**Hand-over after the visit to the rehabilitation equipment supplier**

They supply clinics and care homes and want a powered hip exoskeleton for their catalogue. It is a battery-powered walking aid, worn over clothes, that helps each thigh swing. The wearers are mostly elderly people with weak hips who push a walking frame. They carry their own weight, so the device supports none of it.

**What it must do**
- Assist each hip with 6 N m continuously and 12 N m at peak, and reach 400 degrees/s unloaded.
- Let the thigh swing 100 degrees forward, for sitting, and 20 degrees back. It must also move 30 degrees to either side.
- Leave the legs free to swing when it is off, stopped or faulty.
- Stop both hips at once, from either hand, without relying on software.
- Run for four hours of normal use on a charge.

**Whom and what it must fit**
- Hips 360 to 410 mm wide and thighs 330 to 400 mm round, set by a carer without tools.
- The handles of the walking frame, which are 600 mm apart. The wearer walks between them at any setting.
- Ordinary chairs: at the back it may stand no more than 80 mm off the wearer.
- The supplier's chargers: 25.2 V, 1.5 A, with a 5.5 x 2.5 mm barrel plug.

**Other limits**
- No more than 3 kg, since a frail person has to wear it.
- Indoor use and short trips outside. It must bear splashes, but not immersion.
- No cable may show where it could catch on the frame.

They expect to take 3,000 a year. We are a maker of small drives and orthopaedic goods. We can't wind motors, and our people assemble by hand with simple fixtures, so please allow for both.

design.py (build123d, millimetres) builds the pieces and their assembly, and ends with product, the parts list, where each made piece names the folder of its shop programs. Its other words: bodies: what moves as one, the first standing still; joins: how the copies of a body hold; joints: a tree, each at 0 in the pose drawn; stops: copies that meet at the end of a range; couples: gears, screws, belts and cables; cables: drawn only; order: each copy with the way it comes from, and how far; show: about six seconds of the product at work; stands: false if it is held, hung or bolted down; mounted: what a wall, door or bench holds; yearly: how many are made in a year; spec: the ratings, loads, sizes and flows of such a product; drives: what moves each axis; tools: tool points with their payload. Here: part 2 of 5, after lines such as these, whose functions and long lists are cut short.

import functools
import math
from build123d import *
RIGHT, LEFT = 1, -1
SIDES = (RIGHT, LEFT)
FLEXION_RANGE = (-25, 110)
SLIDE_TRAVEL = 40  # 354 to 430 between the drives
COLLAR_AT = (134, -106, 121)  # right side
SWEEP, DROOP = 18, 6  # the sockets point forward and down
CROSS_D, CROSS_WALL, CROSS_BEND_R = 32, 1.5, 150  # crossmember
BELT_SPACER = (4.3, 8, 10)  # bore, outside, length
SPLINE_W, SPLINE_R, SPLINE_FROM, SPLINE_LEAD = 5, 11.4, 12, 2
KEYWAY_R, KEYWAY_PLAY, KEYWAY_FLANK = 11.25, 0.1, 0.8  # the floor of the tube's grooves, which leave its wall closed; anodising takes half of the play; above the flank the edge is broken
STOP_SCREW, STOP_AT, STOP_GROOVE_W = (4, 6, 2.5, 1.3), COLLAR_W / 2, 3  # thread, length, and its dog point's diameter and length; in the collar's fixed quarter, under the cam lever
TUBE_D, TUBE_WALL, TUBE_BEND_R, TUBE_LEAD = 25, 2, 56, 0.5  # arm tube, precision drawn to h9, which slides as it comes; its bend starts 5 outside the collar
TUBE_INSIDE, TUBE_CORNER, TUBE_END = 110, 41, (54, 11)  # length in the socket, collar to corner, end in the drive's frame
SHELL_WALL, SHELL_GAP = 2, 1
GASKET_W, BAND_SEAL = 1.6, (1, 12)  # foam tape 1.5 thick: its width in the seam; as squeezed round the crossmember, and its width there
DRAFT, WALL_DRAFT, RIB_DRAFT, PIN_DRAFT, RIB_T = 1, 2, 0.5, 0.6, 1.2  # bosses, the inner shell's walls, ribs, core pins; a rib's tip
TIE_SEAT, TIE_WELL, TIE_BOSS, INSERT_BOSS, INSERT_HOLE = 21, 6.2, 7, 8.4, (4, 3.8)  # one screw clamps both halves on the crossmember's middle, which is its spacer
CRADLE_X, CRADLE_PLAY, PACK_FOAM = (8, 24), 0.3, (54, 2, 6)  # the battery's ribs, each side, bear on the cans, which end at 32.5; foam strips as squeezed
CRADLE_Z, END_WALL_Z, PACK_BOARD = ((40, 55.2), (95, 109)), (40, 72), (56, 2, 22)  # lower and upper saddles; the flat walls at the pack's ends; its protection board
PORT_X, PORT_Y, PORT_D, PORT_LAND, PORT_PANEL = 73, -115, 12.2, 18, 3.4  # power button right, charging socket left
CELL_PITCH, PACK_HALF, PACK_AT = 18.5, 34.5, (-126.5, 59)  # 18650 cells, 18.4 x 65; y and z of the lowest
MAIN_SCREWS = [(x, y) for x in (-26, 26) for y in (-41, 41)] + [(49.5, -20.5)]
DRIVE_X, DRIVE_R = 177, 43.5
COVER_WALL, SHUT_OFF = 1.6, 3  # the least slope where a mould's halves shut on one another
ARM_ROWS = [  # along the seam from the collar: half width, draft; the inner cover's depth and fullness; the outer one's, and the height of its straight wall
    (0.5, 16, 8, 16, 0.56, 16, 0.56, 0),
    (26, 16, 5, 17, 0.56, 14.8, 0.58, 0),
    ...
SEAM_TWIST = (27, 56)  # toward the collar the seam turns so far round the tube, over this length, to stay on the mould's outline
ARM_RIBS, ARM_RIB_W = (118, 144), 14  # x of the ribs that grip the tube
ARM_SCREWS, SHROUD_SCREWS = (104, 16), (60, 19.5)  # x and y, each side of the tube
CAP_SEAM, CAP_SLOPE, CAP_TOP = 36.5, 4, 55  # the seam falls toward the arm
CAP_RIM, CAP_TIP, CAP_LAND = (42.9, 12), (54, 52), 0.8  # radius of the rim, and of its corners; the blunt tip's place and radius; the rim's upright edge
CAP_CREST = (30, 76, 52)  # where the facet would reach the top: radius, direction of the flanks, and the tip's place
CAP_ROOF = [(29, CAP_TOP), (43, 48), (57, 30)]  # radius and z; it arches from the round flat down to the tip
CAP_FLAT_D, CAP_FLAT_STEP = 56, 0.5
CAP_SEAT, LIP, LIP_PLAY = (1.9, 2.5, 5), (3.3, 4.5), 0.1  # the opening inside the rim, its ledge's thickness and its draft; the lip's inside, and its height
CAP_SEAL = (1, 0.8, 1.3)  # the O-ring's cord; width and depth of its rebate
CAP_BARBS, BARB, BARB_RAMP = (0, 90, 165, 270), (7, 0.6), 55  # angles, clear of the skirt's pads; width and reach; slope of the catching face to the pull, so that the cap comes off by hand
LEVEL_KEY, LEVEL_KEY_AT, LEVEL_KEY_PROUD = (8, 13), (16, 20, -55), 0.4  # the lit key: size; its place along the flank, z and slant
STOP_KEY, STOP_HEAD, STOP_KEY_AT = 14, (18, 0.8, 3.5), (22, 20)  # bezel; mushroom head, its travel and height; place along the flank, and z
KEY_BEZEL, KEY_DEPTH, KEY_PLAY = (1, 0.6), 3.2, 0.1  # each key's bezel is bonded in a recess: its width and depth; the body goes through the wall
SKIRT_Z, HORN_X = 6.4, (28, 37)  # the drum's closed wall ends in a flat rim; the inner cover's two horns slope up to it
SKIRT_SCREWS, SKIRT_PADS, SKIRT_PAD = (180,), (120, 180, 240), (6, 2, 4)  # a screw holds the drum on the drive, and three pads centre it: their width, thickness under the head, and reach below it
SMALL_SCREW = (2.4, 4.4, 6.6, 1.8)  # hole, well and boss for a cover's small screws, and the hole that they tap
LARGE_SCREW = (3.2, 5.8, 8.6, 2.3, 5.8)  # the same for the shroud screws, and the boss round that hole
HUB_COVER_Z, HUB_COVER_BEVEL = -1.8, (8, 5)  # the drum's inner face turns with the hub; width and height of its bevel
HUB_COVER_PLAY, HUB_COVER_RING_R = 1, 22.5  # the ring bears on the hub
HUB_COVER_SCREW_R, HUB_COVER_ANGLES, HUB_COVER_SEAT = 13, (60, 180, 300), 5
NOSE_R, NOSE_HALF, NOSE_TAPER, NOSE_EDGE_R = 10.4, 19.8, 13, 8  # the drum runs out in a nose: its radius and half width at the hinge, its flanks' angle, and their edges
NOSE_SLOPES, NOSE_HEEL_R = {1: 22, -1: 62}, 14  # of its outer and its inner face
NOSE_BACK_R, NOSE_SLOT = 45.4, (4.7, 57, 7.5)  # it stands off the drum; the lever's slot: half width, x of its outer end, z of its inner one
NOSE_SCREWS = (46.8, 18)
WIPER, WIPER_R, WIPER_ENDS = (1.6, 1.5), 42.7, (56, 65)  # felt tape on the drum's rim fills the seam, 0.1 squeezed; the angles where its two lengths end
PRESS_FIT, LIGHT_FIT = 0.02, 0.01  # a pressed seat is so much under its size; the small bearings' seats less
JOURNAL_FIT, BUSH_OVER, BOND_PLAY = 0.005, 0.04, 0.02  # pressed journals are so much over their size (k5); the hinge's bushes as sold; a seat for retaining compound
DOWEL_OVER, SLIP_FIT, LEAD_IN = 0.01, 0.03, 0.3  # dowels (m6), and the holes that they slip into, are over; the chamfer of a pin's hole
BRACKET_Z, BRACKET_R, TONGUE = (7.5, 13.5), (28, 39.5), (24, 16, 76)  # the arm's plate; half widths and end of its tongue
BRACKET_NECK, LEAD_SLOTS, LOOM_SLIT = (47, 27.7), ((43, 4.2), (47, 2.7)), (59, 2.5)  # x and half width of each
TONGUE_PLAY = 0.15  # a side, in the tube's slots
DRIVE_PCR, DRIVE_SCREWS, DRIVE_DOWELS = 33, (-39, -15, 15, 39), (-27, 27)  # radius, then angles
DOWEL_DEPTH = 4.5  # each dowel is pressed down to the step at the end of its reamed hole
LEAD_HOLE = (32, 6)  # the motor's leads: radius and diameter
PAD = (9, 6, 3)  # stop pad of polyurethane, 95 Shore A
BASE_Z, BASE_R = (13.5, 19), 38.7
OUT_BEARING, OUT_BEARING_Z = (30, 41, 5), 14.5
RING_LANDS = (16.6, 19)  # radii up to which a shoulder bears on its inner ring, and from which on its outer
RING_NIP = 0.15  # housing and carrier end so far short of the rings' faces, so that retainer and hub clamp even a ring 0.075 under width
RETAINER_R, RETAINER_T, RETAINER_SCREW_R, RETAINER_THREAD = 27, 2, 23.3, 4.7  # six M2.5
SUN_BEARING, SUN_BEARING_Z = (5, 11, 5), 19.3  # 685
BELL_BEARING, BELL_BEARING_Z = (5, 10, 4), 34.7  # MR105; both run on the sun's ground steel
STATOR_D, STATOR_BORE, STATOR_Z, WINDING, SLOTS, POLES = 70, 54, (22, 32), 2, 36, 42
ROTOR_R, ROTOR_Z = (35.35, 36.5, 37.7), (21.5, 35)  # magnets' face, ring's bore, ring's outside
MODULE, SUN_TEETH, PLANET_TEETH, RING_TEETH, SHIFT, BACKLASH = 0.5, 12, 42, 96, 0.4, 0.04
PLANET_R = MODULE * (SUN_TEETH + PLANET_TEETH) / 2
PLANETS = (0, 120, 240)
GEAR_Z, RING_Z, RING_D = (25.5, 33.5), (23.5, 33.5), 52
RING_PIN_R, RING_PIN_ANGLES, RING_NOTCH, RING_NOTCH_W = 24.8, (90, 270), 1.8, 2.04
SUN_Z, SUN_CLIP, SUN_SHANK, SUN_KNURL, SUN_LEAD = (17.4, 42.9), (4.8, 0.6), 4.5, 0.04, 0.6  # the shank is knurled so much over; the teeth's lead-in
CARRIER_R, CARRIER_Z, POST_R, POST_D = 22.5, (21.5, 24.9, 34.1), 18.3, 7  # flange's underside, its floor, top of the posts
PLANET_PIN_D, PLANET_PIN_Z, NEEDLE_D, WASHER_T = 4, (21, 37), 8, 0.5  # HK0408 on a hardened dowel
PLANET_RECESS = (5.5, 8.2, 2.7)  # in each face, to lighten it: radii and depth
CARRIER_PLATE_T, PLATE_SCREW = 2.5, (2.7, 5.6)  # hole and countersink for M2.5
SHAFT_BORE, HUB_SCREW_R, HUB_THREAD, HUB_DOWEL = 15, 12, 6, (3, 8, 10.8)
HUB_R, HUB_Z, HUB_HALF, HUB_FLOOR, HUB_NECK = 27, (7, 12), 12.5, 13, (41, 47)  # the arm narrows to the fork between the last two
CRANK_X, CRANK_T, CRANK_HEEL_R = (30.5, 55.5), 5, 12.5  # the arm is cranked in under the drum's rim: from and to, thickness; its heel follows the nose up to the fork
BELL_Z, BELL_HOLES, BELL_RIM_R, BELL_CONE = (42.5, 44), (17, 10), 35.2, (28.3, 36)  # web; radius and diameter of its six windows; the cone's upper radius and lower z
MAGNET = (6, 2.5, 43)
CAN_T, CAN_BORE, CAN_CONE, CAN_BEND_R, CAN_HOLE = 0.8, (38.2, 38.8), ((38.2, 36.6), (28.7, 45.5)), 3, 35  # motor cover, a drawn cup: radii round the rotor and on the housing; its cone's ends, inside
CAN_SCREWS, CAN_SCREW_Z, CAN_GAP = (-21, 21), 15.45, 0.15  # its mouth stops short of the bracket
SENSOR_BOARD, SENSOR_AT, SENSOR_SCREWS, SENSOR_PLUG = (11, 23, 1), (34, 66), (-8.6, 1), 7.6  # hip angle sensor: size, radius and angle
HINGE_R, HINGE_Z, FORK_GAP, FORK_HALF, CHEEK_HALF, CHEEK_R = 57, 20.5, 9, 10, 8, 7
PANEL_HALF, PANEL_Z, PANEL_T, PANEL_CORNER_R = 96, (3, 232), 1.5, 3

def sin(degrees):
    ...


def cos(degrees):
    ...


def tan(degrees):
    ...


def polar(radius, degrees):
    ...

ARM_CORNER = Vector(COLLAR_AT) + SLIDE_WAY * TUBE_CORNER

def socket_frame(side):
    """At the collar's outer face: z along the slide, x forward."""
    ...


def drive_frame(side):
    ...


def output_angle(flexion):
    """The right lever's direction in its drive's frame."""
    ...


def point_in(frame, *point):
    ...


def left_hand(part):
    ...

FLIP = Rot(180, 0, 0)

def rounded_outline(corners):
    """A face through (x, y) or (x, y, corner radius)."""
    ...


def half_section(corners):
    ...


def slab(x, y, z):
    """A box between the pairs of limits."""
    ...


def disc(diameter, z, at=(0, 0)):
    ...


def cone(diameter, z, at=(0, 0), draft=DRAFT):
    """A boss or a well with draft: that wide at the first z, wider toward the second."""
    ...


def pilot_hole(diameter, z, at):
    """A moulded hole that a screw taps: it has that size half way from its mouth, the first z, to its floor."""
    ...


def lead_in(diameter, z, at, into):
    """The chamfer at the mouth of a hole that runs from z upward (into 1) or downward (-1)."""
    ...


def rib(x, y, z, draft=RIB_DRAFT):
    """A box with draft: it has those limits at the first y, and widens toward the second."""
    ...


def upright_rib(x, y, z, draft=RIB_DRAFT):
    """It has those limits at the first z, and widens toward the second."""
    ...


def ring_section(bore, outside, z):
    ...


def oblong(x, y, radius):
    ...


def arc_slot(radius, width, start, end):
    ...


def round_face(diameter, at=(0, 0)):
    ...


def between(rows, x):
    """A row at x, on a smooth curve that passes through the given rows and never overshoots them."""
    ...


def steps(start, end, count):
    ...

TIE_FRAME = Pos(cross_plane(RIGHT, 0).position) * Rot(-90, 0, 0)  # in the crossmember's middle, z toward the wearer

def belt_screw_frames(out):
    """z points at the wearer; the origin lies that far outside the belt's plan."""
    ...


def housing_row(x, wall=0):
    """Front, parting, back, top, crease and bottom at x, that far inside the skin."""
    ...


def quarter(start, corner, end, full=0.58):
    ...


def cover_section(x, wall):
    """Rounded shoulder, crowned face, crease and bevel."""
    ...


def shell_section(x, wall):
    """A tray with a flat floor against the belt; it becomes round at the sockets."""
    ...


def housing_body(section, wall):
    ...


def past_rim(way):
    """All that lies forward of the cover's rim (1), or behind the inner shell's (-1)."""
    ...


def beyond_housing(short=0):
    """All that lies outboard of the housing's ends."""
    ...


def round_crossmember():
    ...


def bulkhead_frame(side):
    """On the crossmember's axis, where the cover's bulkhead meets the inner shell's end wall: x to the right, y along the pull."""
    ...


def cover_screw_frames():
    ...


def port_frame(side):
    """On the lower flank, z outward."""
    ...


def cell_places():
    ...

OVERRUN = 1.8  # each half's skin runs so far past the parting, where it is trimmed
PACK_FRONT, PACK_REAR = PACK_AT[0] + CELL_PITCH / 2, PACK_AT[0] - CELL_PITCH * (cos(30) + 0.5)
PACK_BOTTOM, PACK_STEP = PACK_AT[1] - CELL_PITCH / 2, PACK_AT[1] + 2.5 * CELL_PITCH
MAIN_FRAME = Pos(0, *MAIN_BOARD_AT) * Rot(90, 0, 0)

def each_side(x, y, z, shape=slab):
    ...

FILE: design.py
def cradle_ribs(places, y, z):
    return [wall for x in places for wall in each_side((x - RIB_T / 2, x + RIB_T / 2), y, z, rib)]


def foam_heights():
    """Along the rear column's lowest and highest cell, clear of the protection board."""
    return [z for _, z in cell_places()[3::2]]


def cover_hollow():
    """What the mould's core leaves free: the inside less ribs and bosses, and all beyond rim and ends."""
    with BuildPart() as hollow:
        add(housing_body(cover_section, SHELL_WALL))
        for z in foam_heights():  # they press the foam on the battery
            add(cradle_ribs(CRADLE_X, (PACK_REAR - PACK_FOAM[1], PACK_REAR - 15), (z - PACK_FOAM[2], z + PACK_FOAM[2])), mode=Mode.SUBTRACT)
        add([bulkhead_frame(side) * rib((-RIB_T / 2, RIB_T / 2), (4, -30), (-30, 30)) - tube for side, tube in zip(SIDES, round_crossmember())], mode=Mode.SUBTRACT)
        add(TIE_FRAME * Pos(0, 0, -CROSS_D / 2) * cone(INSERT_BOSS, (0, -6)), mode=Mode.SUBTRACT)
        add(TIE_FRAME * Pos(0, 0, -CROSS_D / 2) * disc(INSERT_HOLE[0], (-INSERT_HOLE[1], 1)))
        add([past_rim(1), *beyond_housing()])
        add([frame * (cone(5.6, (0, -26)) - cone(2, (-26, 0), draft=RIB_DRAFT)) for frame in cover_screw_frames()], mode=Mode.SUBTRACT)
    return hollow.part


def make_lumbar_cover():
    with BuildPart() as cover:
        add(housing_body(cover_section, 0))
        add(cover_hollow(), mode=Mode.SUBTRACT)
    return cover.part


def port_pad(side, start, z):
    """A flat land round a port; it runs on along the pull, so that it draws."""
    half = PORT_LAND / 2
    flare = half + (abs(start) + half) * tan(WALL_DRAFT)
    end = -math.copysign(half, start)
    return port_frame(side) * Pos(0, 0, z[0]) * Solid.extrude(rounded_outline([(start, -flare), (end, -half, half - 1), (end, half, half - 1), (start, flare)]), (0, 0, z[1] - z[0]))


def shell_outside():
    """What the mould's cavity forms."""
    with BuildPart() as outside:
        add(housing_body(shell_section, 0))
        add([port_pad(side, -16, (-1.8, 0)) for side in SIDES])
        add([*beyond_housing(), TIE_FRAME * cone(TIE_WELL, (TIE_SEAT, 45)), *(frame * cone(5.8, (2.5, 45)) for frame in cover_screw_frames())], mode=Mode.SUBTRACT)
    return outside.part


def shell_hollow():
    tips = (PACK_AT[0] - 3, -98)
    saddles = cradle_ribs(CRADLE_X, tips, CRADLE_Z[0]) + cradle_ribs(CRADLE_X[1:], tips, CRADLE_Z[1])
    low, high, draft, can = PACK_BOTTOM + 0.05, PACK_STEP + CRADLE_PLAY, (PACK_FRONT - PACK_REAR) * tan(RIB_DRAFT), CELL_PITCH / 2
    cells = rounded_outline([(PACK_REAR, low - draft), (PACK_FRONT, low, can), (PACK_FRONT, high, can), (PACK_REAR, high + draft)])
    pack = Solid.extrude(Plane.YZ.offset(-PACK_HALF) * cells, (2 * PACK_HALF, 0, 0))
    with BuildPart() as hollow:
        add(housing_body(shell_section, SHELL_WALL))
        add(beyond_housing(SHELL_WALL), mode=Mode.SUBTRACT)  # end walls
        add(each_side((PACK_HALF + CRADLE_PLAY, PACK_HALF + CRADLE_PLAY + RIB_T), tips, END_WALL_Z, rib), mode=Mode.SUBTRACT)
        roots = hollow.edges(Select.LAST).filter_by(lambda edge: edge.geom_type != GeomType.LINE and abs(abs(edge.center().X) - PACK_HALF) < 3)
        fillet(roots.filter_by(lambda edge: edge.center().Z < END_WALL_Z[1] - 1 or edge.length < 5), SHELL_WALL / 2)
        add([wall - pack for wall in saddles], mode=Mode.SUBTRACT)
        add([MAIN_FRAME * cone(4.6, (0, -10), at) for at in MAIN_SCREWS], mode=Mode.SUBTRACT)
        add([port_pad(side, 22, (-PORT_PANEL, 1)) for side in SIDES], mode=Mode.SUBTRACT)
        add([TIE_FRAME * cone(TIE_WELL + 3.2, (TIE_SEAT - SHELL_WALL, 45)), TIE_FRAME * cone(TIE_BOSS, (CROSS_D / 2 + 0.05, TIE_SEAT))], mode=Mode.SUBTRACT)
        add(TIE_FRAME * cone(3.4, (TIE_SEAT, CROSS_D / 2 - 1)))
        add([past_rim(-1), *round_crossmember()])
        add([frame * cone(8.8, (0, 45)) for frame in cover_screw_frames()], mode=Mode.SUBTRACT)
        add([frame * disc(3.2, (-1, 2.5)) for frame in cover_screw_frames()] + [MAIN_FRAME * disc(1.8, (-4.9, 1), at) for at in MAIN_SCREWS])
    return hollow.part


def shell_holes():
    """Frame on the outside, diameter and depth of the holes that lie across the pull, and are drilled."""
    return [(frame, BELT_SPACER[1] + 0.2, BELT_SPACER[2]) for frame in belt_screw_frames(-PANEL_T)] + [(port_frame(side), PORT_D, 8) for side in SIDES]


def make_inner_shell():
    with BuildPart() as shell:
        add(shell_outside())
        add(shell_hollow(), mode=Mode.SUBTRACT)
        add([frame * disc(d, (-depth, 1)) for frame, d, depth in shell_holes()], mode=Mode.SUBTRACT)
    return shell.part


def gasket(edge):
    """Foam tape on the rim, as squeezed; edge 3 is the top, 5 the bottom. At each end it turns in along the bulkhead, up to the crossmember's band."""
    axis = bulkhead_frame(RIGHT).position
    rise = housing_row(axis.X, SHELL_WALL / 2)[edge] - axis.Z
    rims, legs = [], []
    for way in SIDES:
        foot = axis.X + way * GASKET_W / 2
        end = foot + rise * tan(DROOP)
        rims.append(Edge.make_spline([(x, 0, housing_row(x, (SHELL_WALL - way * GASKET_W) / 2)[edge]) for x in steps(-end, end, 30)]))
        legs.append([Vector(side * foot, 0, axis.Z) for side in (LEFT, RIGHT)])
    ends = [Wire.make_polygon([rims[0] @ k, legs[0][k], legs[1][k], rims[1] @ k], close=False) for k in (0, 1)]
    with BuildPart() as tape:
        extrude(Face(Wire([*rims, *ends[0].edges(), *ends[1].edges()])), 200, (0, -1, 0))
        for way in SIDES:
            add(past_rim(way), mode=Mode.INTERSECT)
        add(round_crossmember(), mode=Mode.SUBTRACT)
    return tape.part


def make_upper_gasket():
    return gasket(3)


def make_lower_gasket():
    return gasket(5)


# ================================================================ arms
@functools.cache
def tube_path():
    """The right arm tube's middle line in its drive's frame, from the collar to its end."""
    into = drive_frame(RIGHT).inverse()
    start, corner, end = point_in(into, *COLLAR_AT), point_in(into, *ARM_CORNER), Vector(TUBE_END[0], 0, TUBE_END[1])
    first, second = (corner - start).normalized(), (end - corner).normalized()
    turn = first.get_angle(second)
    lead = TUBE_BEND_R * tan(turn / 2)
    return dict(start=start, first=first, second=second, turn=turn, straight=TUBE_CORNER - lead, arc=math.radians(turn) * TUBE_BEND_R,
                last=(end - corner).length - lead, toward=(second - first * first.dot(second)).normalized())


TUBE_L = sum(tube_path()[part] for part in ("straight", "arc", "last"))
SOCKET_IN_DRIVE = drive_frame(RIGHT).inverse() * socket_frame(RIGHT)


def arm_plane(along):
    """Square to the tube: z down the arm, y outboard."""
    p = tube_path()
    angle = math.degrees(min(max(along - p["straight"], 0), p["arc"]) / TUBE_BEND_R)
    way = p["first"] * cos(angle) + p["toward"] * sin(angle)
    at = p["start"] + p["first"] * (min(along, p["straight"]) + TUBE_BEND_R * sin(angle)) + p["toward"] * TUBE_BEND_R * (1 - cos(angle))
    return Plane(at + way * max(0, along - p["straight"] - p["arc"]), Vector(0, 0, 1).cross(way), way)


def tube_grooves():
    """Direction about the slide and outline of the two keyways, which flare at their mouths, and of the groove whose ends stop the slide; x runs into the socket from the collar's face."""
    half, dog = (SPLINE_W + KEYWAY_PLAY) / 2, STOP_SCREW[2] / 2
    mouth = [(TUBE_INSIDE - SPLINE_LEAD, half), (TUBE_INSIDE + 3 * SPLINE_LEAD, half + SPLINE_LEAD)]
    keyway = rounded_outline([(SPLINE_FROM - 2 * half, -half, half), *((x, -y) for x, y in mouth), *mouth[::-1], (SPLINE_FROM - 2 * half, half, half)])
    stop = oblong((STOP_AT - dog, STOP_AT + SLIDE_TRAVEL + dog), (-STOP_GROOVE_W / 2, STOP_GROOVE_W / 2), STOP_GROOVE_W / 2)
    return [(90, keyway), (-90, keyway), (180, stop)]


def groove_frame(direction):
    """On the groove's floor, in the drive's frame; z outward."""
    return SOCKET_IN_DRIVE * Rot(0, 0, direction) * Location(Plane((KEYWAY_R, 0, 0), (0, 0, -1), (1, 0, 0)))


def tongue_slot():
    """It takes the bracket's tongue, whose end lies at the origin."""
    half = (BRACKET_Z[1] - BRACKET_Z[0]) / 2 + TONGUE_PLAY
    return oblong((TUBE_END[0] - TONGUE[2] - 12, half), (-half, half), half)


def tube_body(diameter):
    straight, arc = tube_path()["straight"], tube_path()["arc"]
    with BuildPart() as body:
        with BuildLine() as path:
            Line(arm_plane(-TUBE_INSIDE).origin, arm_plane(straight).origin)
            ThreePointArc(*(arm_plane(along).origin for along in steps(straight, straight + arc, 2)))
            Line(arm_plane(straight + arc).origin, arm_plane(TUBE_L).origin)
        with BuildSketch(arm_plane(-TUBE_INSIDE)):
            Circle(diameter / 2)
        sweep(path=path.line)
    return body.part


def make_right_arm_tube():
    with BuildPart() as tube:
        add(tube_body(TUBE_D))
        add(tube_body(TUBE_D - 2 * TUBE_WALL), mode=Mode.SUBTRACT)
        for direction, outline in tube_grooves():
            extrude(groove_frame(direction) * outline, TUBE_WALL, mode=Mode.SUBTRACT)
            extrude(groove_frame(direction) * Pos(0, 0, KEYWAY_FLANK) * outline, 1, taper=-45, mode=Mode.SUBTRACT)
        lead = Solid.revolve(half_section([(TUBE_D / 2 - TUBE_LEAD - 1, -1), (TUBE_D / 2 + 1, -1), (TUBE_D / 2 + 1, 1 + TUBE_LEAD)]), 360, Axis.Z)
        add([Location(arm_plane(-TUBE_INSIDE)) * lead, Location(arm_plane(TUBE_L)) * FLIP * lead], mode=Mode.SUBTRACT)
        extrude(Plane.XZ * Pos(TONGUE[2], sum(BRACKET_Z) / 2) * tongue_slot(), TUBE_D, both=True, mode=Mode.SUBTRACT)
    return tube.part


def make_left_arm_tube():
    return left_hand(make_right_arm_tube())


def stop_frame(end):
    """The face of the output hub's arm at that end of its swing (0 back, 1 forward): z points away from the arm."""
    return Rot(0, 0, output_angle(FLEXION_RANGE[end])) * Pos(sum(BRACKET_R) / 2 - 3.5, HUB_HALF * (2 * end - 1), sum(BRACKET_Z) / 2) * Rot(90 - 180 * end, 0, 0)


def bracket_holes():
    """Place and diameter: drive screws, dowels, cover screws, and the sensor's tapped holes."""
    sensor = [point_in(sensor_frame(RIGHT), 0, y, 0) for y in SENSOR_SCREWS]
    return ([(polar(DRIVE_PCR, a), 3.4) for a in DRIVE_SCREWS] + [(polar(DRIVE_PCR, a), 3 + SLIP_FIT) for a in DRIVE_DOWELS] + [((SHROUD_SCREWS[0], side * SHROUD_SCREWS[1]), 3.2) for side in SIDES]
            + [((p.X, p.Y), 2) for p in sensor])


def bracket_outline():
    wide, narrow, end = TONGUE
    with BuildSketch() as plate:
        Circle(BRACKET_R[1])
        flank = [(20, BRACKET_NECK[1]), (*BRACKET_NECK, 20), (SHROUD_SCREWS[0] + 4, wide, 4), (end - 6, narrow, 4), (end, narrow, 1)]
        add(rounded_outline(flank + [(x, -y, *radius) for x, y, *radius in flank[::-1]]))
        Circle(BRACKET_R[0], mode=Mode.SUBTRACT)
        add([oblong((20, x), (-half, half), 1.4) for x, half in LEAD_SLOTS], mode=Mode.SUBTRACT)  # the leads of motor and sensor
        add(oblong((LOOM_SLIT[0], end + 5), (-LOOM_SLIT[1], LOOM_SLIT[1]), LOOM_SLIT[1]), mode=Mode.SUBTRACT)  # the loom rises through it
        faces = [[tuple(point_in(stop_frame(k), x, 0, PAD[2]))[:2] for x in (-15, 25)] for k in (0, 1)]
        add(rounded_outline([(0, 0), *faces[0], (-70, 30), (-70, -50), *faces[1][::-1]]), mode=Mode.SUBTRACT)  # the arc in which the hub swings
    return plate.sketch.face()


def make_arm_bracket():  # welded into the tube's slots; the left one lies the other way up
    with BuildPart() as bracket:
        extrude(bracket_outline(), (BRACKET_Z[1] - BRACKET_Z[0]) / 2, both=True)
        add([disc(d, (-5, 5), at) for at, d in bracket_holes()], mode=Mode.SUBTRACT)
    return bracket.part


def sensor_frame(side):
    """On the bracket's inner face, z toward the wearer, y toward the arm."""
    return Rot(0, 0, side * SENSOR_AT[1]) * Pos(SENSOR_AT[0], 0, BRACKET_Z[0]) * FLIP * Rot(0, 0, 90 - 90 * side)


def arm_seam_z(x):
    way = tube_path()["second"]
    return min(SKIRT_Z, TUBE_END[1] + (x - TUBE_END[0]) * way.Z / way.X)


BEND_END, SEAM_KNEE = TUBE_L - tube_path()["last"], TUBE_L - (TUBE_END[1] - SKIRT_Z) / tube_path()["second"].Z
DRUM_END, DRUM_END_HALF = arm_plane(SEAM_KNEE).origin.X + SEAM_KNEE - ARM_ROWS[-2][0], ARM_ROWS[-2][1]
FLANK_ANGLE = math.degrees(math.atan2(DRUM_END_HALF, DRUM_END) + math.acos(DRIVE_R / math.hypot(DRUM_END, DRUM_END_HALF)))  # where each flank leaves the drum
CAP_FRAME = Pos(0, 0, CAP_SEAM) * Rot(0, CAP_SLOPE, 0)


def seam_across(along):
    turn, length = SEAM_TWIST
    return Vector(polar(1, turn * cos(90 * min(max(along / length, 0), 1)) ** 2 - 90))


def seam_plane(along):
    """The covers' seam follows the tube, and then lies level with the drum's rim: z down the arm, y outboard."""
    tube, level = arm_plane(min(along, SEAM_KNEE)), min(max((along - BEND_END) / (SEAM_KNEE - BEND_END), 0), 1)
    way, across = (tube.z_dir * (1 - level) - Vector(level, 0, 0)).normalized(), seam_across(along)
    return Plane(tube.origin - Vector(max(0, along - SEAM_KNEE), 0, 0), across - way * across.dot(way), way)


def past_collar():
    return arm_plane(ARM_ROWS[0][0]) * slab((-130, 130), (-70, 100), (-90, 0))


@functools.cache
def inboard_of_seam():
    wide, land = 80, 19

    def level(along):
        ends = [arm_plane(along).origin + seam_across(along) * (way * land) for way in (-1, 1)]
        return Wire.make_polygon([(-wide, wide, ends[0].Z), (ends[0].X, wide, ends[0].Z), *ends, (ends[1].X, -wide, ends[1].Z), (-wide, -wide, ends[1].Z)])

    with BuildPart() as inboard:
        add(Solid.make_loft([level(along) for along in steps(-45, BEND_END, 14)]))
        add(Solid.make_loft([level(BEND_END), level(SEAM_KNEE)]))
        add(past_collar())
    return inboard.part


def arm_section(along, way, wall):
    """Of the outer cover (1) or the inner (-1). Round at the collar; further down its outer face is flat between two creases."""
    def row(at):
        _, half, draft, *sizes = between(ARM_ROWS, at)
        return (half, draft, *sizes[2:]) if way > 0 else (half, max(draft, SHUT_OFF + 1), *sizes[:2], 0)

    half, draft, high, full, straight = row(along)
    lean, half = tan(draft) / sin(FLANK_ANGLE), half - wall / sin(FLANK_ANGLE)
    high -= wall * math.hypot(1, (row(along + 1)[2] - row(along - 1)[2]) / 2)
    foot, shoulder, corner = ([(side * (half - lean * y), way * y) for side in SIDES] for y in (-OVERRUN - wall / 4, straight, high))
    crown = (0, way * high)
    return seam_plane(along) * Wire([Edge.make_line(foot[0], shoulder[0]), quarter(shoulder[0], corner[0], crown, full), quarter(crown, corner[1], shoulder[1], full),
                                     Edge.make_line(shoulder[1], foot[1]), Edge.make_line(foot[1], foot[0])])


def arm_skin(way, wall):
    return Solid.make_loft([arm_section(along, way, wall) for along in steps(ARM_ROWS[0][0] - 2 - wall, ARM_ROWS[-2 if way > 0 else -1][0], 16)])


def drum_outline(z, wall):
    """The drum and its two straight flanks."""
    radius = DRIVE_R - wall - (z - SKIRT_Z) * tan(DRAFT)
    (x, y), end = polar(radius, FLANK_ANGLE), (radius - DRUM_END * cos(FLANK_ANGLE)) / sin(FLANK_ANGLE)
    flanks = Wire.make_polygon([(x, -y, z), (DRUM_END, -end, z), (DRUM_END, end, z), (x, y, z)], close=False)
    return Wire([Edge.make_three_point_arc((x, y, z), (-radius, 0, z), (x, -y, z)), *flanks.edges()])


def outer_body(wall, top):
    """Drum and arm as one solid, or the room inside them, up to that height over the cap's seam."""
    with BuildPart() as body:
        add(Solid.make_loft([drum_outline(z, wall) for z in (SKIRT_Z - OVERRUN - wall / 4, CAP_TOP)], ruled=True))
        add(arm_skin(1, wall))
        add(CAP_FRAME * slab((-100, 100), (-100, 100), (top, 50)), mode=Mode.SUBTRACT)
    return body.part


def cap_outline(z, inset, radius=CAP_RIM[0], flank=FLANK_ANGLE, tip_x=CAP_TIP[0]):
    """Round below; two straight flanks run to the corners of a blunt tip."""
    corner_r, tip_r, hub = CAP_RIM[1], CAP_TIP[1], Vector(tip_x - CAP_TIP[1], 0)
    normal, along = Vector(polar(1, flank)), Vector(polar(1, flank - 90))
    aside = radius - corner_r - hub.dot(normal)
    corner = hub + normal * aside + along * math.sqrt((tip_r - corner_r) ** 2 - aside**2)
    last = (corner - hub).get_angle(Vector(1, 0, 0))
    arcs = [((0, 0), radius, flank, 360 - flank), ((corner.X, -corner.Y), corner_r, -flank, -last), ((hub.X, 0), tip_r, -last, last), ((corner.X, corner.Y), corner_r, last, flank)]
    drum, low, tip, high = (Edge.make_three_point_arc(*(Vector(*centre, z) + Vector(polar(r - inset, a)) for a in steps(start, end, 2))) for centre, r, start, end in arcs)
    return Wire([drum, Edge.make_line(drum @ 1, low @ 0), low, tip, high, Edge.make_line(high @ 1, drum @ 0)])


def seat_inset(z):
    return CAP_SEAT[0] - z * tan(CAP_SEAT[2])


def cap_plug(z, inset):
    """In the cap's frame: a body with the opening's draft, that far inside it."""
    return Solid.make_loft([cap_outline(at, seat_inset(at) + inset) for at in z], ruled=True)


def flank_frame(side, along, z):
    """On the right drum's rear flank (1) or its front one: z outward, x outboard."""
    return Rot(0, 0, side * FLANK_ANGLE) * Pos(DRIVE_R, -side * along, SKIRT_Z) * Rot(0, -DRAFT, 0) * Location(Plane((0, 0, z - SKIRT_Z), (0, 0, 1), (1, 0, 0)))


def level_key_frame():
    return flank_frame(1, *LEVEL_KEY_AT[:2]) * Rot(0, 0, LEVEL_KEY_AT[2])


def stop_key_frame(side):
    """On each drum's front flank, where either hand finds it alike; a blow on its head ends on the flank."""
    return flank_frame(-side, *STOP_KEY_AT)


def pill(wide, long, z, grow=0, flare=0):
    def outline(at):
        more = grow + (at - z[0]) * tan(flare)
        return Pos(0, 0, at) * (round_face(wide + 2 * more) if wide == long else oblong((-wide / 2 - more, wide / 2 + more), (-long / 2 - more, long / 2 + more), wide / 2 + more))

    return Solid.make_loft([outline(at).outer_wire() for at in z], ruled=True) if flare else Solid.extrude(outline(z[0]), (0, 0, z[1] - z[0]))


def key_shape(wide, long, top):
    """Bezel and body of a key."""
    return pill(wide, long, (-KEY_BEZEL[1], top)) + pill(wide, long, (-KEY_DEPTH, -KEY_BEZEL[1]), -KEY_BEZEL[0])

def key_hole(wide, long):
    """It flares, since its slide draws aslant to the flank."""
    flare = 90 - FLANK_ANGLE + DRAFT
    return pill(wide, long, (-KEY_BEZEL[1], 1), KEY_PLAY, flare) + pill(wide, long, (-COVER_WALL - 0.3, -KEY_BEZEL[1]), -KEY_BEZEL[0], flare)


def side_holes(level_key, reach=3):
    """Frame and shape of the right outer cover's holes across the pull, which slides form."""
    hole, well, *_ = SMALL_SCREW
    screws = [(can_screw_frame(angle), disc(hole, (-0.5, SKIRT_PAD[1])) + disc(well, (SKIRT_PAD[1], SKIRT_PAD[1] + reach))) for angle in SKIRT_SCREWS]
    return screws + [(stop_key_frame(RIGHT), key_hole(STOP_KEY, STOP_KEY))] + [(level_key_frame(), key_hole(*LEVEL_KEY))] * level_key


def tube_ribs(way):
    """The cradles of the outer cover (1) or the inner."""
    tube = tube_body(TUBE_D + 0.3)
    middles = [min((arm_plane(along).origin for along in range(round(TUBE_L))), key=lambda at: abs(at.X - x)) for x in ARM_RIBS]
    return [upright_rib((x - RIB_T / 2, x + RIB_T / 2), (at.Y - ARM_RIB_W / 2, at.Y + ARM_RIB_W / 2), (at.Z, at.Z + way * 35)) - tube for x, at in zip(ARM_RIBS, middles)]


SHROUD_PLACES, ARM_PLACES, NOSE_PLACES = ([(x, side * y) for side in SIDES] for x, y in (SHROUD_SCREWS, ARM_SCREWS, NOSE_SCREWS))
ARM_SEAM_Z = arm_seam_z(ARM_SCREWS[0])
ARM_SEAT, SHROUD_SEAT, NOSE_SEAT = ARM_SEAM_Z - 3, BRACKET_Z[0] - 2, HINGE_Z - 3  # under the screws' heads


def cap_opening():
    return [CAP_FRAME * plug for plug in (cap_plug((-LIP[1] - 0.3, 1), 0), cap_plug((-CAP_SEAL[2], 1), LIP_PLAY - CAP_SEAL[1]))]


@functools.cache
def outer_cover_outside():
    with BuildPart() as outside:
        add(outer_body(0, 0))
        add(cap_opening(), mode=Mode.SUBTRACT)
    return outside.part


@functools.cache
def outer_cover_hollow():
    (wide, _, below), pad = SKIRT_PAD, CAN_R + 0.05
    with BuildPart() as hollow:
        add(outer_body(COVER_WALL, -CAP_SEAT[1]))
        add([*cap_opening(), *tube_ribs(1)], mode=Mode.SUBTRACT)
        add([Rot(0, 0, angle) * upright_rib((pad, DRIVE_R), (-wide / 2, wide / 2), (CAN_SCREW_Z - below, CAP_TOP)) for angle in SKIRT_PADS], mode=Mode.SUBTRACT)
        add([cone(LARGE_SCREW[4], (BRACKET_Z[1], CAP_TOP), at) for at in SHROUD_PLACES], mode=Mode.SUBTRACT)
        add([cone(SMALL_SCREW[2], (ARM_SEAM_Z - 2, CAP_TOP), at) for at in ARM_PLACES], mode=Mode.SUBTRACT)
        add([pilot_hole(LARGE_SCREW[3], (BRACKET_Z[1], CAP_SEAM - 11), at) for at in SHROUD_PLACES] + [pilot_hole(SMALL_SCREW[3], (ARM_SEAM_Z - 2, ARM_SEAM_Z + 9), at) for at in ARM_PLACES])
        add(inboard_of_seam())
    return hollow.part


def outer_cover(level_key):
    with BuildPart() as cover:
        add(outer_cover_outside())
        add(outer_cover_hollow(), mode=Mode.SUBTRACT)
        add([frame * hole for frame, hole in side_holes(level_key)], mode=Mode.SUBTRACT)
    return cover.part


def make_right_outer_cover():
    return outer_cover(level_key=True)


def make_left_outer_cover():
    return left_hand(outer_cover(level_key=False))


def outboard_of_seam():
    return slab((-10, 205), (-75, 75), (-82, 60)) - inboard_of_seam()


def wiper_ledge():
    """The inner cover carries the drum's rim on, under the arm."""
    ring = ring_section(2 * WIPER_R - WIPER[0] - 1, 2 * (DRIVE_R + HUB_COVER_PLAY + COVER_WALL), (SKIRT_Z, BRACKET_Z[0]))
    room = Solid.extrude(Face(cap_outline(SKIRT_Z - 1, COVER_WALL + 2 * LIP_PLAY, DRIVE_R)), (0, 0, 3))
    return Solid.revolve(Rot(0, 0, -WIPER_ENDS[0]) * ring, 2 * WIPER_ENDS[0], Axis.Z) & room


@functools.cache
def inner_cover_outside():
    (tip, root), floor = HORN_X, HUB_COVER_Z - 1
    with BuildPart() as outside:
        add(arm_skin(-1, 0))
        add([past_collar(), cone(2 * (DRIVE_R + HUB_COVER_PLAY), (SKIRT_Z, -20))], mode=Mode.SUBTRACT)
        extrude(Plane.XZ * rounded_outline([(0, floor), (root, floor), (tip, SKIRT_Z - 1), (tip, SKIRT_Z), (0, SKIRT_Z)]), DRIVE_R, both=True, mode=Mode.SUBTRACT)
        add(wiper_ledge())
        add([cone(LARGE_SCREW[1], (SHROUD_SEAT, -30), at) for at in SHROUD_PLACES] + [cone(SMALL_SCREW[1], (ARM_SEAT, -30), at) for at in ARM_PLACES], mode=Mode.SUBTRACT)
    return outside.part


@functools.cache
def inner_cover_hollow():
    with BuildPart() as hollow:
        add(arm_skin(-1, COVER_WALL))
        add(cone(2 * (DRIVE_R + HUB_COVER_PLAY + COVER_WALL), (BRACKET_Z[1], -20)), mode=Mode.SUBTRACT)
        add(upright_rib((0, HORN_X[1]), (-DRIVE_R, DRIVE_R), (BRACKET_Z[1], -20)), mode=Mode.SUBTRACT)  # the horns are solid
        end_wall = hollow.edges().filter_by(lambda edge: edge.bounding_box().max.X < SHROUD_SCREWS[0] - 3 and edge.bounding_box().size.Y > 1)
        fillet(end_wall.filter_by(lambda edge: edge.center().Z < SKIRT_Z), COVER_WALL / 2)
        add([past_collar(), *tube_ribs(-1)], mode=Mode.SUBTRACT)
        add([cone(SMALL_SCREW[2], (ARM_SEAM_Z + 2, -30), at) for at in ARM_PLACES], mode=Mode.SUBTRACT)
        add(outboard_of_seam())
        add([wiper_ledge(), *(cone(LARGE_SCREW[2], (BRACKET_Z[0], -30), at) for at in SHROUD_PLACES)], mode=Mode.SUBTRACT)
        add([disc(LARGE_SCREW[0], (SHROUD_SEAT, BRACKET_Z[0]), at) for at in SHROUD_PLACES] + [disc(SMALL_SCREW[0], (ARM_SEAT, ARM_SEAM_Z + 1), at) for at in ARM_PLACES])
    return hollow.part


def make_right_inner_cover():
    with BuildPart() as cover:
        add(inner_cover_outside())
        add(inner_cover_hollow(), mode=Mode.SUBTRACT)
    return cover.part


def make_left_inner_cover():
    return left_hand(make_right_inner_cover())


def wiper(start, end):
    wide, thick = WIPER
    with BuildPart() as tape:
        revolve(Rot(0, 0, start) * ring_section(2 * WIPER_R - wide, 2 * WIPER_R + wide, (SKIRT_Z - thick, SKIRT_Z)), Axis.Z, end - start)
    return tape.part


def make_long_wiper():
    return wiper(WIPER_ENDS[1], 360 - WIPER_ENDS[1])


def make_short_wiper():
    return wiper(-WIPER_ENDS[0], WIPER_ENDS[0])


HUB_COVER_SCREWS = [polar(HUB_COVER_SCREW_R, a) for a in HUB_COVER_ANGLES]


def nose_body(way, wall):
    """The nose's outer half (1) or its inner one, which meet on the hinge's axis; or the room in it."""
    radius, slope, root = NOSE_R - wall, NOSE_SLOPES[way], HUB_COVER_RING_R - 2 + wall
    turn = (90 - slope) / 2
    tip = (HINGE_R + radius, HINGE_Z + way * radius * tan(turn))
    depth = tip[1] - HUB_COVER_Z - wall
    face = [(root, tip[1] + (tip[0] - root) * tan(slope))] if way > 0 else [(tip[0] - depth / tan(slope), tip[1] - depth, NOSE_HEEL_R - wall), (root, tip[1] - depth)]
    seam = HINGE_Z - way * (1 + wall / 4)
    with BuildPart() as body:
        extrude(Plane.XZ * rounded_outline([(root, seam), (tip[0], seam), (*tip, radius), *face]), DRIVE_R, both=True)
        for side in SIDES:
            flank = Plane((HINGE_R, side * NOSE_HALF, HINGE_Z), z_dir=(sin(NOSE_TAPER), side * cos(NOSE_TAPER), way * tan(SHUT_OFF)))
            split(bisect_by=flank.offset(-wall), keep=Keep.BOTTOM)
        fillet(body.edges().filter_by(lambda edge: abs(edge.center().Y) > 1 and edge.center().X > root + 1 and abs(edge.center().Z - seam) > 0.1), NOSE_EDGE_R - wall)
    return body.part


def round_drum(way):
    """The room that the nose leaves round the drum, as the hub cover's core (-1) or the hinge cover's draws it."""
    return cone(2 * NOSE_BACK_R, (HINGE_Z, CAP_TOP if way > 0 else CRANK_T), draft=-SHUT_OFF)


def hub_cover_body(wall):
    """A dish with a broad bevel and the nose's inner half, or the room in them."""
    (wide, high), floor, top = HUB_COVER_BEVEL, HUB_COVER_Z + wall, CRANK_T + 1 + wall
    slope = math.degrees(math.atan2(high, wide))
    brim, edge = HUB_COVER_Z + high + wall * tan(45 - slope / 2), DRIVE_R - wide - wall * tan(slope / 2)
    with BuildPart() as body:
        revolve(Plane.XZ * rounded_outline([(0, floor), (edge, floor, 8 - wall), (DRIVE_R - wall, brim, 2.6 - wall), (DRIVE_R - wall, top), (0, top)]), Axis.Z)
        add(nose_body(-1, wall))
    return body.part


def over_hub_cover():
    return [slab((-100, 100), (-100, 100), (HINGE_Z, 60)), round_drum(-1)]


HUB_COVER_FIXINGS = [(at, HUB_COVER_SEAT, HUB_Z[0]) for at in HUB_COVER_SCREWS] + [(at, NOSE_SEAT, HINGE_Z) for at in NOSE_PLACES]  # place, the head's seat, and the boss's top


def hub_cover_outside():
    with BuildPart() as outside:
        add(hub_cover_body(0))
        add(disc(2 * HUB_R, (0, HUB_Z[0] + 1)))
        add([cone(SMALL_SCREW[1], (seat, -10), at, RIB_DRAFT) for at, seat, _ in HUB_COVER_FIXINGS], mode=Mode.SUBTRACT)
    return outside.part


def hub_cover_hollow():
    (hole, _, boss, *_), (half, _, foot), floor = SMALL_SCREW, NOSE_SLOT, HUB_COVER_Z

    def hoop(radius, top, rooted=False):
        flank = [(RIB_T / 2 + (top - floor) * tan(DRAFT), floor), (RIB_T / 2, top)]
        if rooted:
            flank[:1] = [(COVER_WALL + RIB_T, floor), (COVER_WALL + RIB_T, floor + COVER_WALL), (flank[0][0], floor + COVER_WALL, COVER_WALL / 2)]
        return Solid.revolve(Plane.XZ * rounded_outline([(radius + way * x, *rest) for way in (1, -1) for x, *rest in flank[::way]]), 360, Axis.Z)

    crank = upright_rib((0, 2 * DRIVE_R), (-HUB_HALF - 0.3, HUB_HALF + 0.3), (floor, CRANK_T + 1))
    with BuildPart() as hollow:
        add(hub_cover_body(COVER_WALL))
        add(hoop(WIPER_R - 0.3, CRANK_T) - crank, mode=Mode.SUBTRACT)  # the wipers' track runs on across the nose
        add([*over_hub_cover(), upright_rib((HINGE_R, 2 * HINGE_R), (-half, half), (foot, HINGE_Z)) & nose_body(-1, 0)])  # the lever's slot
        add([hoop(HUB_COVER_RING_R, HUB_Z[0], rooted=True), *(cone(boss, (top, floor), at, RIB_DRAFT) for at, _, top in HUB_COVER_FIXINGS)], mode=Mode.SUBTRACT)
        add([disc(hole, (seat, top), at) for at, seat, top in HUB_COVER_FIXINGS])
    return hollow.part


def make_hub_cover():
    """The drum's inner face. It turns with the thigh and takes in the hub's arm, so that the drum needs no slot."""
    with BuildPart() as cover:
        add(hub_cover_outside())
        add(hub_cover_hollow(), mode=Mode.SUBTRACT)
    return cover.part


def under_hinge_cover():
    return [slab((-100, 100), (-100, 100), (-50, HINGE_Z)), round_drum(1)]


def hinge_cover_hollow():
    (_, _, boss, pilot), (half, start, _) = SMALL_SCREW, NOSE_SLOT
    with BuildPart() as hollow:
        add(nose_body(1, COVER_WALL))
        add([cone(boss, (HINGE_Z, CAP_TOP), at) - pilot_hole(pilot, (HINGE_Z, HINGE_Z + 12), at) for at in NOSE_PLACES], mode=Mode.SUBTRACT)
        add(upright_rib((start, 2 * HINGE_R), (-half, half), (CAP_SEAM, HINGE_Z)) & nose_body(1, 0))  # the lever's slot
        add(under_hinge_cover())
    return hollow.part


def make_hinge_cover():
    """It closes the nose over fork and bolt, so that the drive runs into the lever's root."""
    with BuildPart() as cover:
        add(nose_body(1, 0))
        add(hinge_cover_hollow(), mode=Mode.SUBTRACT)
    return cover.part


def cap_body(wall):
    """In its own frame: a broad facet all round, under a roof that arches from the round flat down to the tip."""
    (radius, flank, tip), upright = CAP_CREST, CAP_FRAME.inverse()
    inset = wall * math.hypot(1, (CAP_RIM[0] - radius) / (CAP_TOP - CAP_SEAM))
    outer = Edge.make_three_point_arc(*CAP_ROOF)
    points = [at + (outer.arc_center - at).normalized() * wall for at in map(Vector, CAP_ROOF)]
    with BuildPart() as roof:
        with BuildSketch(Plane.XZ):
            with BuildLine():
                ThreePointArc(*points)
                Polyline(points[2], (points[2].X, 0), (0, 0), (0, points[0].Y), points[0])
            make_face()
        revolve(axis=Axis.Z)
    return Solid.make_loft([cap_outline(0, inset), cap_outline(CAP_LAND, inset + CAP_LAND * tan(DRAFT)), upright * cap_outline(CAP_TOP + 0.5, inset, radius, flank, tip)], ruled=True) & (upright * roof.part)


def barb_frames():
    """On the lip, under the ledge: x outward; and the radius that each follows."""
    lip = seat_inset(-CAP_SEAT[1]) + LIP_PLAY
    return [(Rot(0, 0, angle) * Pos((CAP_RIM[0] if angle else CAP_TIP[0]) - lip, 0, -CAP_SEAT[1]), (CAP_RIM[0] if angle else CAP_TIP[1]) - lip) for angle in CAP_BARBS]


def along_lip(frame, radius, section, wide):
    turn = math.degrees(wide / radius)
    return frame * Pos(-radius, 0) * Solid.revolve(Rot(0, 0, -turn / 2) * half_section([(radius + x, z) for x, z in section]), turn, Axis.Z)


def cap_outside():
    with BuildPart() as outside:
        add(cap_body(0))
        add(CAP_FRAME.inverse() * Solid.revolve(ring_section(CAP_FLAT_D - 2, CAP_FLAT_D, (CAP_TOP - CAP_FLAT_STEP, CAP_TOP + 1)), 360, Axis.Z), mode=Mode.SUBTRACT)  # rim of the round flat
        add(cap_plug((-LIP[1], 0), LIP_PLAY))
        (wide, reach), tip = BARB, CAP_SEAT[1] - LIP[1]
        crest = -reach / tan(BARB_RAMP)
        add([along_lip(frame, radius, [(-0.5, 0), (0, 0), (reach, crest), (reach, crest - 0.2), (-0.3, tip), (-0.5, tip)], wide) for frame, radius in barb_frames()])
    return outside.part


def cap_room():
    inside = Solid.make_loft([cap_outline(z, LIP[0] + z * tan(DRAFT)) for z in (-LIP[1] - 1, CAP_TOP - CAP_SEAM + 5)], ruled=True)
    return inside & (cap_body(COVER_WALL) + slab((-100, 100), (-100, 100), (-50, 0)))


def make_drive_cap():
    with BuildPart() as cap:
        add(cap_outside())
        add(cap_room(), mode=Mode.SUBTRACT)
    return cap.part


# ================================================================ hip drive
def gear_outline(teeth, shift, tip, root, thinner):
    """Involute teeth of 20 degrees, the first one on +x."""
    base = MODULE * teeth / 2 * cos(20)
    involute = lambda r: math.degrees(math.sqrt((r / base) ** 2 - 1) - math.acos(base / r)) if r > base else 0
    half = lambda r: math.degrees((math.pi / 2 + 2 * shift * tan(20) - thinner / MODULE) / teeth) + involute(MODULE * teeth / 2) - involute(r)
    radii = ([root] if root < base else []) + steps(max(root, base), tip, 2)
    return [[polar(r, k * 360 / teeth + flank * half(r)) for r in radii[::-flank]] for k in range(teeth) for flank in (-1, 1)]


def toothed(flanks):
    edges = []
    for flank, following in zip(flanks, flanks[1:] + flanks[:1]):
        curve = flank
        if len(flank) == 4:  # below the base circle the flank is radial
            rising = math.hypot(*flank[0]) < math.hypot(*flank[3])
            edges.append(Edge.make_line(*(flank[:2] if rising else flank[2:])))
            curve = flank[1:] if rising else flank[:3]
        edges += [Edge.make_three_point_arc(*curve), Edge.make_line(flank[-1], following[0])]
    return Face(Wire(edges))


def tip_radius(teeth, shift):
    return MODULE * (teeth / 2 + 1 + shift)


def spur_teeth(teeth, shift):
    return toothed(gear_outline(teeth, shift, tip_radius(teeth, shift), tip_radius(teeth, shift) - 2.25 * MODULE, BACKLASH))


RING_TIP_R = MODULE * (RING_TEETH / 2 - 1 - SHIFT)


def ring_gaps():
    """The broach's section; a tooth of the ring lies on +x."""
    flanks = gear_outline(RING_TEETH, -SHIFT, RING_TIP_R + 2.25 * MODULE, RING_TIP_R, -BACKLASH)
    return [[tuple(point_in(Rot(0, 0, 180 / RING_TEETH), x, y, 0))[:2] for x, y in flank] for flank in flanks]


SUN_TIP_R, SUN_SHANK_R = tip_radius(SUN_TEETH, SHIFT), (SUN_SHANK + SUN_KNURL) / 2
SUN_JOURNAL_R = ((SUN_BEARING[0] - BOND_PLAY) / 2, (BELL_BEARING[0] + JOURNAL_FIT) / 2)  # the inner one slips into its bearing, so nothing is pressed while the teeth find the planets
SUN_TEETH_Z, BELL_BEARING_END = (GEAR_Z[0] - SUN_LEAD, BELL_BEARING_Z), BELL_BEARING_Z + BELL_BEARING[2]
SUN_GROOVE_Z = (SUN_BEARING_Z - SUN_CLIP[1] - 0.1, SUN_BEARING_Z)
SUN_SECTION = [(0, SUN_Z[0]), (SUN_JOURNAL_R[0], SUN_Z[0], 0.3), (SUN_JOURNAL_R[0], SUN_TEETH_Z[0]), (SUN_TIP_R, SUN_TEETH_Z[0], SUN_LEAD), (SUN_TIP_R, SUN_TEETH_Z[1]),
               (SUN_JOURNAL_R[1], SUN_TEETH_Z[1]), (SUN_JOURNAL_R[1], BELL_BEARING_END, 0.15), (SUN_SHANK_R, BELL_BEARING_END), (SUN_SHANK_R, SUN_Z[1], 0.3), (0, SUN_Z[1])]


def make_sun_gear():  # its outer end is knurled and pressed into the rotor bell, beyond the bearing
    with BuildPart() as sun:
        revolve(half_section(SUN_SECTION), Axis.Z)
        revolve(ring_section(SUN_CLIP[0], 10, SUN_GROOVE_Z), Axis.Z, mode=Mode.SUBTRACT)
        extrude(Pos(0, 0, SUN_TEETH_Z[0]) * (round_face(10) - spur_teeth(SUN_TEETH, SHIFT)), SUN_TEETH_Z[1] - SUN_TEETH_Z[0], (0, 0, 1), mode=Mode.SUBTRACT)
    return sun.part


PLANET_BORE = NEEDLE_D - LIGHT_FIT  # N6, for a drawn cup


def make_planet_gear():
    width, (hub, rim, deep) = GEAR_Z[1] - GEAR_Z[0], PLANET_RECESS
    with BuildPart() as planet:
        extrude(spur_teeth(PLANET_TEETH, -SHIFT), width, (0, 0, 1))
        add(disc(PLANET_BORE, (0, width)), mode=Mode.SUBTRACT)
        chamfer(planet.edges().filter_by(GeomType.CIRCLE).filter_by(lambda e: abs(e.radius - PLANET_BORE / 2) < 1e-3 and e.is_closed), 0.3)
        revolve([ring_section(2 * hub, 2 * rim, z) for z in ((0, deep), (width - deep, width))], Axis.Z, mode=Mode.SUBTRACT)
    return planet.part


def make_ring_gear():
    with BuildPart() as ring:
        revolve(half_section([(20, RING_Z[0]), (RING_D / 2 - 0.02, RING_Z[0], 0.3), (RING_D / 2 - 0.02, RING_Z[1]), (20, RING_Z[1])]), Axis.Z)
        extrude(Pos(0, 0, RING_Z[0]) * toothed(ring_gaps()), RING_Z[1] - RING_Z[0], (0, 0, 1), mode=Mode.SUBTRACT)
        add(slab((-RING_NOTCH_W / 2, RING_NOTCH_W / 2), (-RING_D, RING_D), (RING_Z[0], RING_Z[0] + RING_NOTCH)), mode=Mode.SUBTRACT)  # two pins in the housing hold it against turning
    return ring.part


SEAT_R, OUT_BEARING_END = (OUT_BEARING[1] + BOND_PLAY) / 2, OUT_BEARING_Z + OUT_BEARING[2]
SEAT_FACE, CARRIER_END = OUT_BEARING_Z + RING_NIP, HUB_Z[1] + RING_NIP
BASE_GROOVE = (BASE_R - 0.7, (17.1, 18.4))  # floor radius and z, for a 1 mm O-ring
HOUSING_SECTION = [(SEAT_R, SEAT_FACE, 0.4), (RETAINER_R + 0.2, SEAT_FACE), (RETAINER_R + 0.2, BASE_Z[0]), (BASE_R, BASE_Z[0]), (BASE_R, BASE_Z[1], 0.25), (STATOR_BORE / 2 + 1.3, BASE_Z[1]),
                   (STATOR_BORE / 2 + 1.3, STATOR_Z[0]), (STATOR_BORE / 2 - 0.02, STATOR_Z[0]), (STATOR_BORE / 2 - 0.02, RING_Z[1], 0.3), (RING_D / 2, RING_Z[1], 0.3), (RING_D / 2, RING_Z[0]),
                   (CARRIER_R + 0.6, RING_Z[0]), (CARRIER_R + 0.6, CARRIER_Z[0] - 0.5), (RING_LANDS[1], CARRIER_Z[0] - 0.5), (RING_LANDS[1], OUT_BEARING_END), (SEAT_R, OUT_BEARING_END)]
HOUSING_POCKETS = [(32.3, 8, *span, 4) for span in ((60, 128), (152, 208), (232, 300))]  # radius, width, from, to, depth
RETAINER_SCREWS = [polar(RETAINER_SCREW_R, a) for a in range(0, 360, 60)]
DRIVE_DOWEL_PLACES, RING_PINS = [polar(DRIVE_PCR, a) for a in DRIVE_DOWELS], [polar(RING_PIN_R, a) for a in RING_PIN_ANGLES]


def dowel_hole(diameter, z, at, into, depth=DOWEL_DEPTH):
    """Lead-in, reamed seat, and the drilled hole beyond it, on whose step the pin stops."""
    return [lead_in(diameter, z, at, into), disc(diameter, sorted((z, z + into * depth)), at), disc(round(diameter - 0.2, 1), sorted((z, z + into * (depth + 0.8))), at)]


def tapped_hole(diameter, pitch, z, at, into, depth):
    return [disc(diameter, sorted((z, z + into * depth)), at), disc(diameter - pitch, sorted((z, z + into * (depth + 2 * pitch))), at)]


def make_drive_housing():
    with BuildPart() as housing:
        revolve(half_section(HOUSING_SECTION), Axis.Z)
        revolve(ring_section(2 * BASE_GROOVE[0], 90, BASE_GROOVE[1]), Axis.Z, mode=Mode.SUBTRACT)
        for *slot, depth in HOUSING_POCKETS:
            extrude(Pos(0, 0, BASE_Z[0]) * arc_slot(*slot), depth, (0, 0, 1), mode=Mode.SUBTRACT)
        add([disc(3, BASE_Z, polar(DRIVE_PCR, a)) for a in DRIVE_SCREWS], mode=Mode.SUBTRACT)  # M3
        add([cut for at in RETAINER_SCREWS for cut in tapped_hole(2.5, 0.45, SEAT_FACE, at, 1, RETAINER_THREAD)], mode=Mode.SUBTRACT)
        add([cut for at in DRIVE_DOWEL_PLACES for cut in (*dowel_hole(3 - PRESS_FIT, BASE_Z[0], at, 1), disc(2.8, BASE_Z, at))], mode=Mode.SUBTRACT)
        add(disc(LEAD_HOLE[1], BASE_Z, (LEAD_HOLE[0], 0)), mode=Mode.SUBTRACT)
        add([cut for at in RING_PINS for cut in dowel_hole(2, RING_Z[0], at, -1)[1:]], mode=Mode.SUBTRACT)  # too near the wall for a countersink: these pins lead in by their own chamfer
        add([can_screw_frame(a) * hole for a in CAN_SCREWS + SKIRT_SCREWS for hole in (disc(2, (-6, 0)), disc(1.6, (-7, 0)))], mode=Mode.SUBTRACT)  # M2
    return housing.part


def retainer_outline():
    return (round_face(2 * RETAINER_R) - round_face(2 * RING_LANDS[1])).face()


def make_bearing_retainer():  # clamps the output bearing's outer ring against the housing's shoulder
    with BuildPart() as retainer:
        extrude(retainer_outline(), RETAINER_T, (0, 0, 1))
        with Locations([(*at, RETAINER_T) for at in RETAINER_SCREWS]):
            CounterSinkHole(PLATE_SCREW[0] / 2, PLATE_SCREW[1] / 2, RETAINER_T, 90)
    return retainer.part


CAN_R, CAN_TOP = CAN_BORE[1] + CAN_T, CAN_CONE[1][1] + CAN_T


def can_screw_frame(angle):
    return Rot(0, 0, angle) * Pos(CAN_R, 0, CAN_SCREW_Z) * Rot(0, 90, 0)


JOURNAL_R, SUN_SEAT_R = (OUT_BEARING[0] + JOURNAL_FIT) / 2, (SUN_BEARING[1] - LIGHT_FIT) / 2
CARRIER_SECTION = [(SHAFT_BORE / 2, CARRIER_END, 0.3), (JOURNAL_R, CARRIER_END, 0.5), (JOURNAL_R, OUT_BEARING_END), (RING_LANDS[0], OUT_BEARING_END), (RING_LANDS[0], CARRIER_Z[0]),
                   (CARRIER_R, CARRIER_Z[0]), (CARRIER_R, CARRIER_Z[2]), (SUN_SEAT_R - 1, CARRIER_Z[2]), (SUN_SEAT_R - 1, SUN_BEARING_Z + SUN_BEARING[2]),
                   (SUN_SEAT_R, SUN_BEARING_Z + SUN_BEARING[2]), (SUN_SEAT_R, SUN_BEARING_Z, 0.3), (SHAFT_BORE / 2, SUN_BEARING_Z)]
HUB_SCREWS, HUB_DOWEL_AT = [polar(HUB_SCREW_R, a) for a in range(30, 360, 60)], (HUB_DOWEL[2], 0)
POSTS = [polar(POST_R, a + 60) for a in PLANETS]
PINS = [polar(PLANET_R, a) for a in PLANETS]


def make_carrier():
    with BuildPart() as carrier:
        revolve(half_section(CARRIER_SECTION), Axis.Z)
        add(disc(3 * CARRIER_R, CARRIER_Z[1:]), mode=Mode.SUBTRACT)
        add([disc(POST_D, CARRIER_Z[1:], at) for at in POSTS])
        add([disc(2.5, (CARRIER_Z[2] - 6.5, CARRIER_Z[2]), at) for at in POSTS] + [disc(2.05, (CARRIER_Z[2] - 8, CARRIER_Z[2]), at) for at in POSTS], mode=Mode.SUBTRACT)  # M2.5
        add([cut for at in PINS for cut in dowel_hole(PLANET_PIN_D - PRESS_FIT, CARRIER_Z[1], at, -1, CARRIER_Z[1] - PLANET_PIN_Z[0])], mode=Mode.SUBTRACT)
        add([cut for at in HUB_SCREWS for cut in tapped_hole(3, 0.5, CARRIER_END, at, 1, HUB_THREAD)], mode=Mode.SUBTRACT)
        add(dowel_hole(HUB_DOWEL[0] - PRESS_FIT, CARRIER_END, HUB_DOWEL_AT, 1), mode=Mode.SUBTRACT)
    return carrier.part


BELL_SEAT_R, PLATE_TOP = (BELL_BEARING[1] + BOND_PLAY) / 2, CARRIER_Z[2] + CARRIER_PLATE_T
CARRIER_PLATE_SECTION = [(BELL_SEAT_R - 0.7, CARRIER_Z[2]), (CARRIER_R, CARRIER_Z[2]), (CARRIER_R, PLATE_TOP, 0.3), (BELL_SEAT_R + 2, PLATE_TOP), (BELL_SEAT_R + 2, BELL_BEARING_END, 0.3),
                         (BELL_SEAT_R, BELL_BEARING_END, 0.3), (BELL_SEAT_R, BELL_BEARING_Z), (BELL_SEAT_R - 0.7, BELL_BEARING_Z)]


def make_carrier_plate():
    with BuildPart() as plate:
        revolve(half_section(CARRIER_PLATE_SECTION), Axis.Z)
        add([disc(PLANET_PIN_D + SLIP_FIT, (CARRIER_Z[2], PLATE_TOP), at) for at in PINS], mode=Mode.SUBTRACT)
        with Locations([(*at, PLATE_TOP) for at in POSTS]):
            CounterSinkHole(PLATE_SCREW[0] / 2, PLATE_SCREW[1] / 2, CARRIER_PLATE_T, 90)
    return plate.part


BELL_BORE_R, BELL_NOSE_R, BELL_HUB_R = SUN_SHANK / 2, BELL_BEARING[0] / 2 + 0.8, MAGNET[0] / 2 + 1.8  # the nose stops on the bearing's inner ring
BELL_TOP, BELL_SPIGOT_R, BELL_SEAT = MAGNET[2] + MAGNET[1], ROTOR_R[1] - BOND_PLAY, MAGNET[0] / 2 + 0.03
BELL_WINDOWS = [polar(BELL_HOLES[0], a) for a in range(0, 360, 60)]
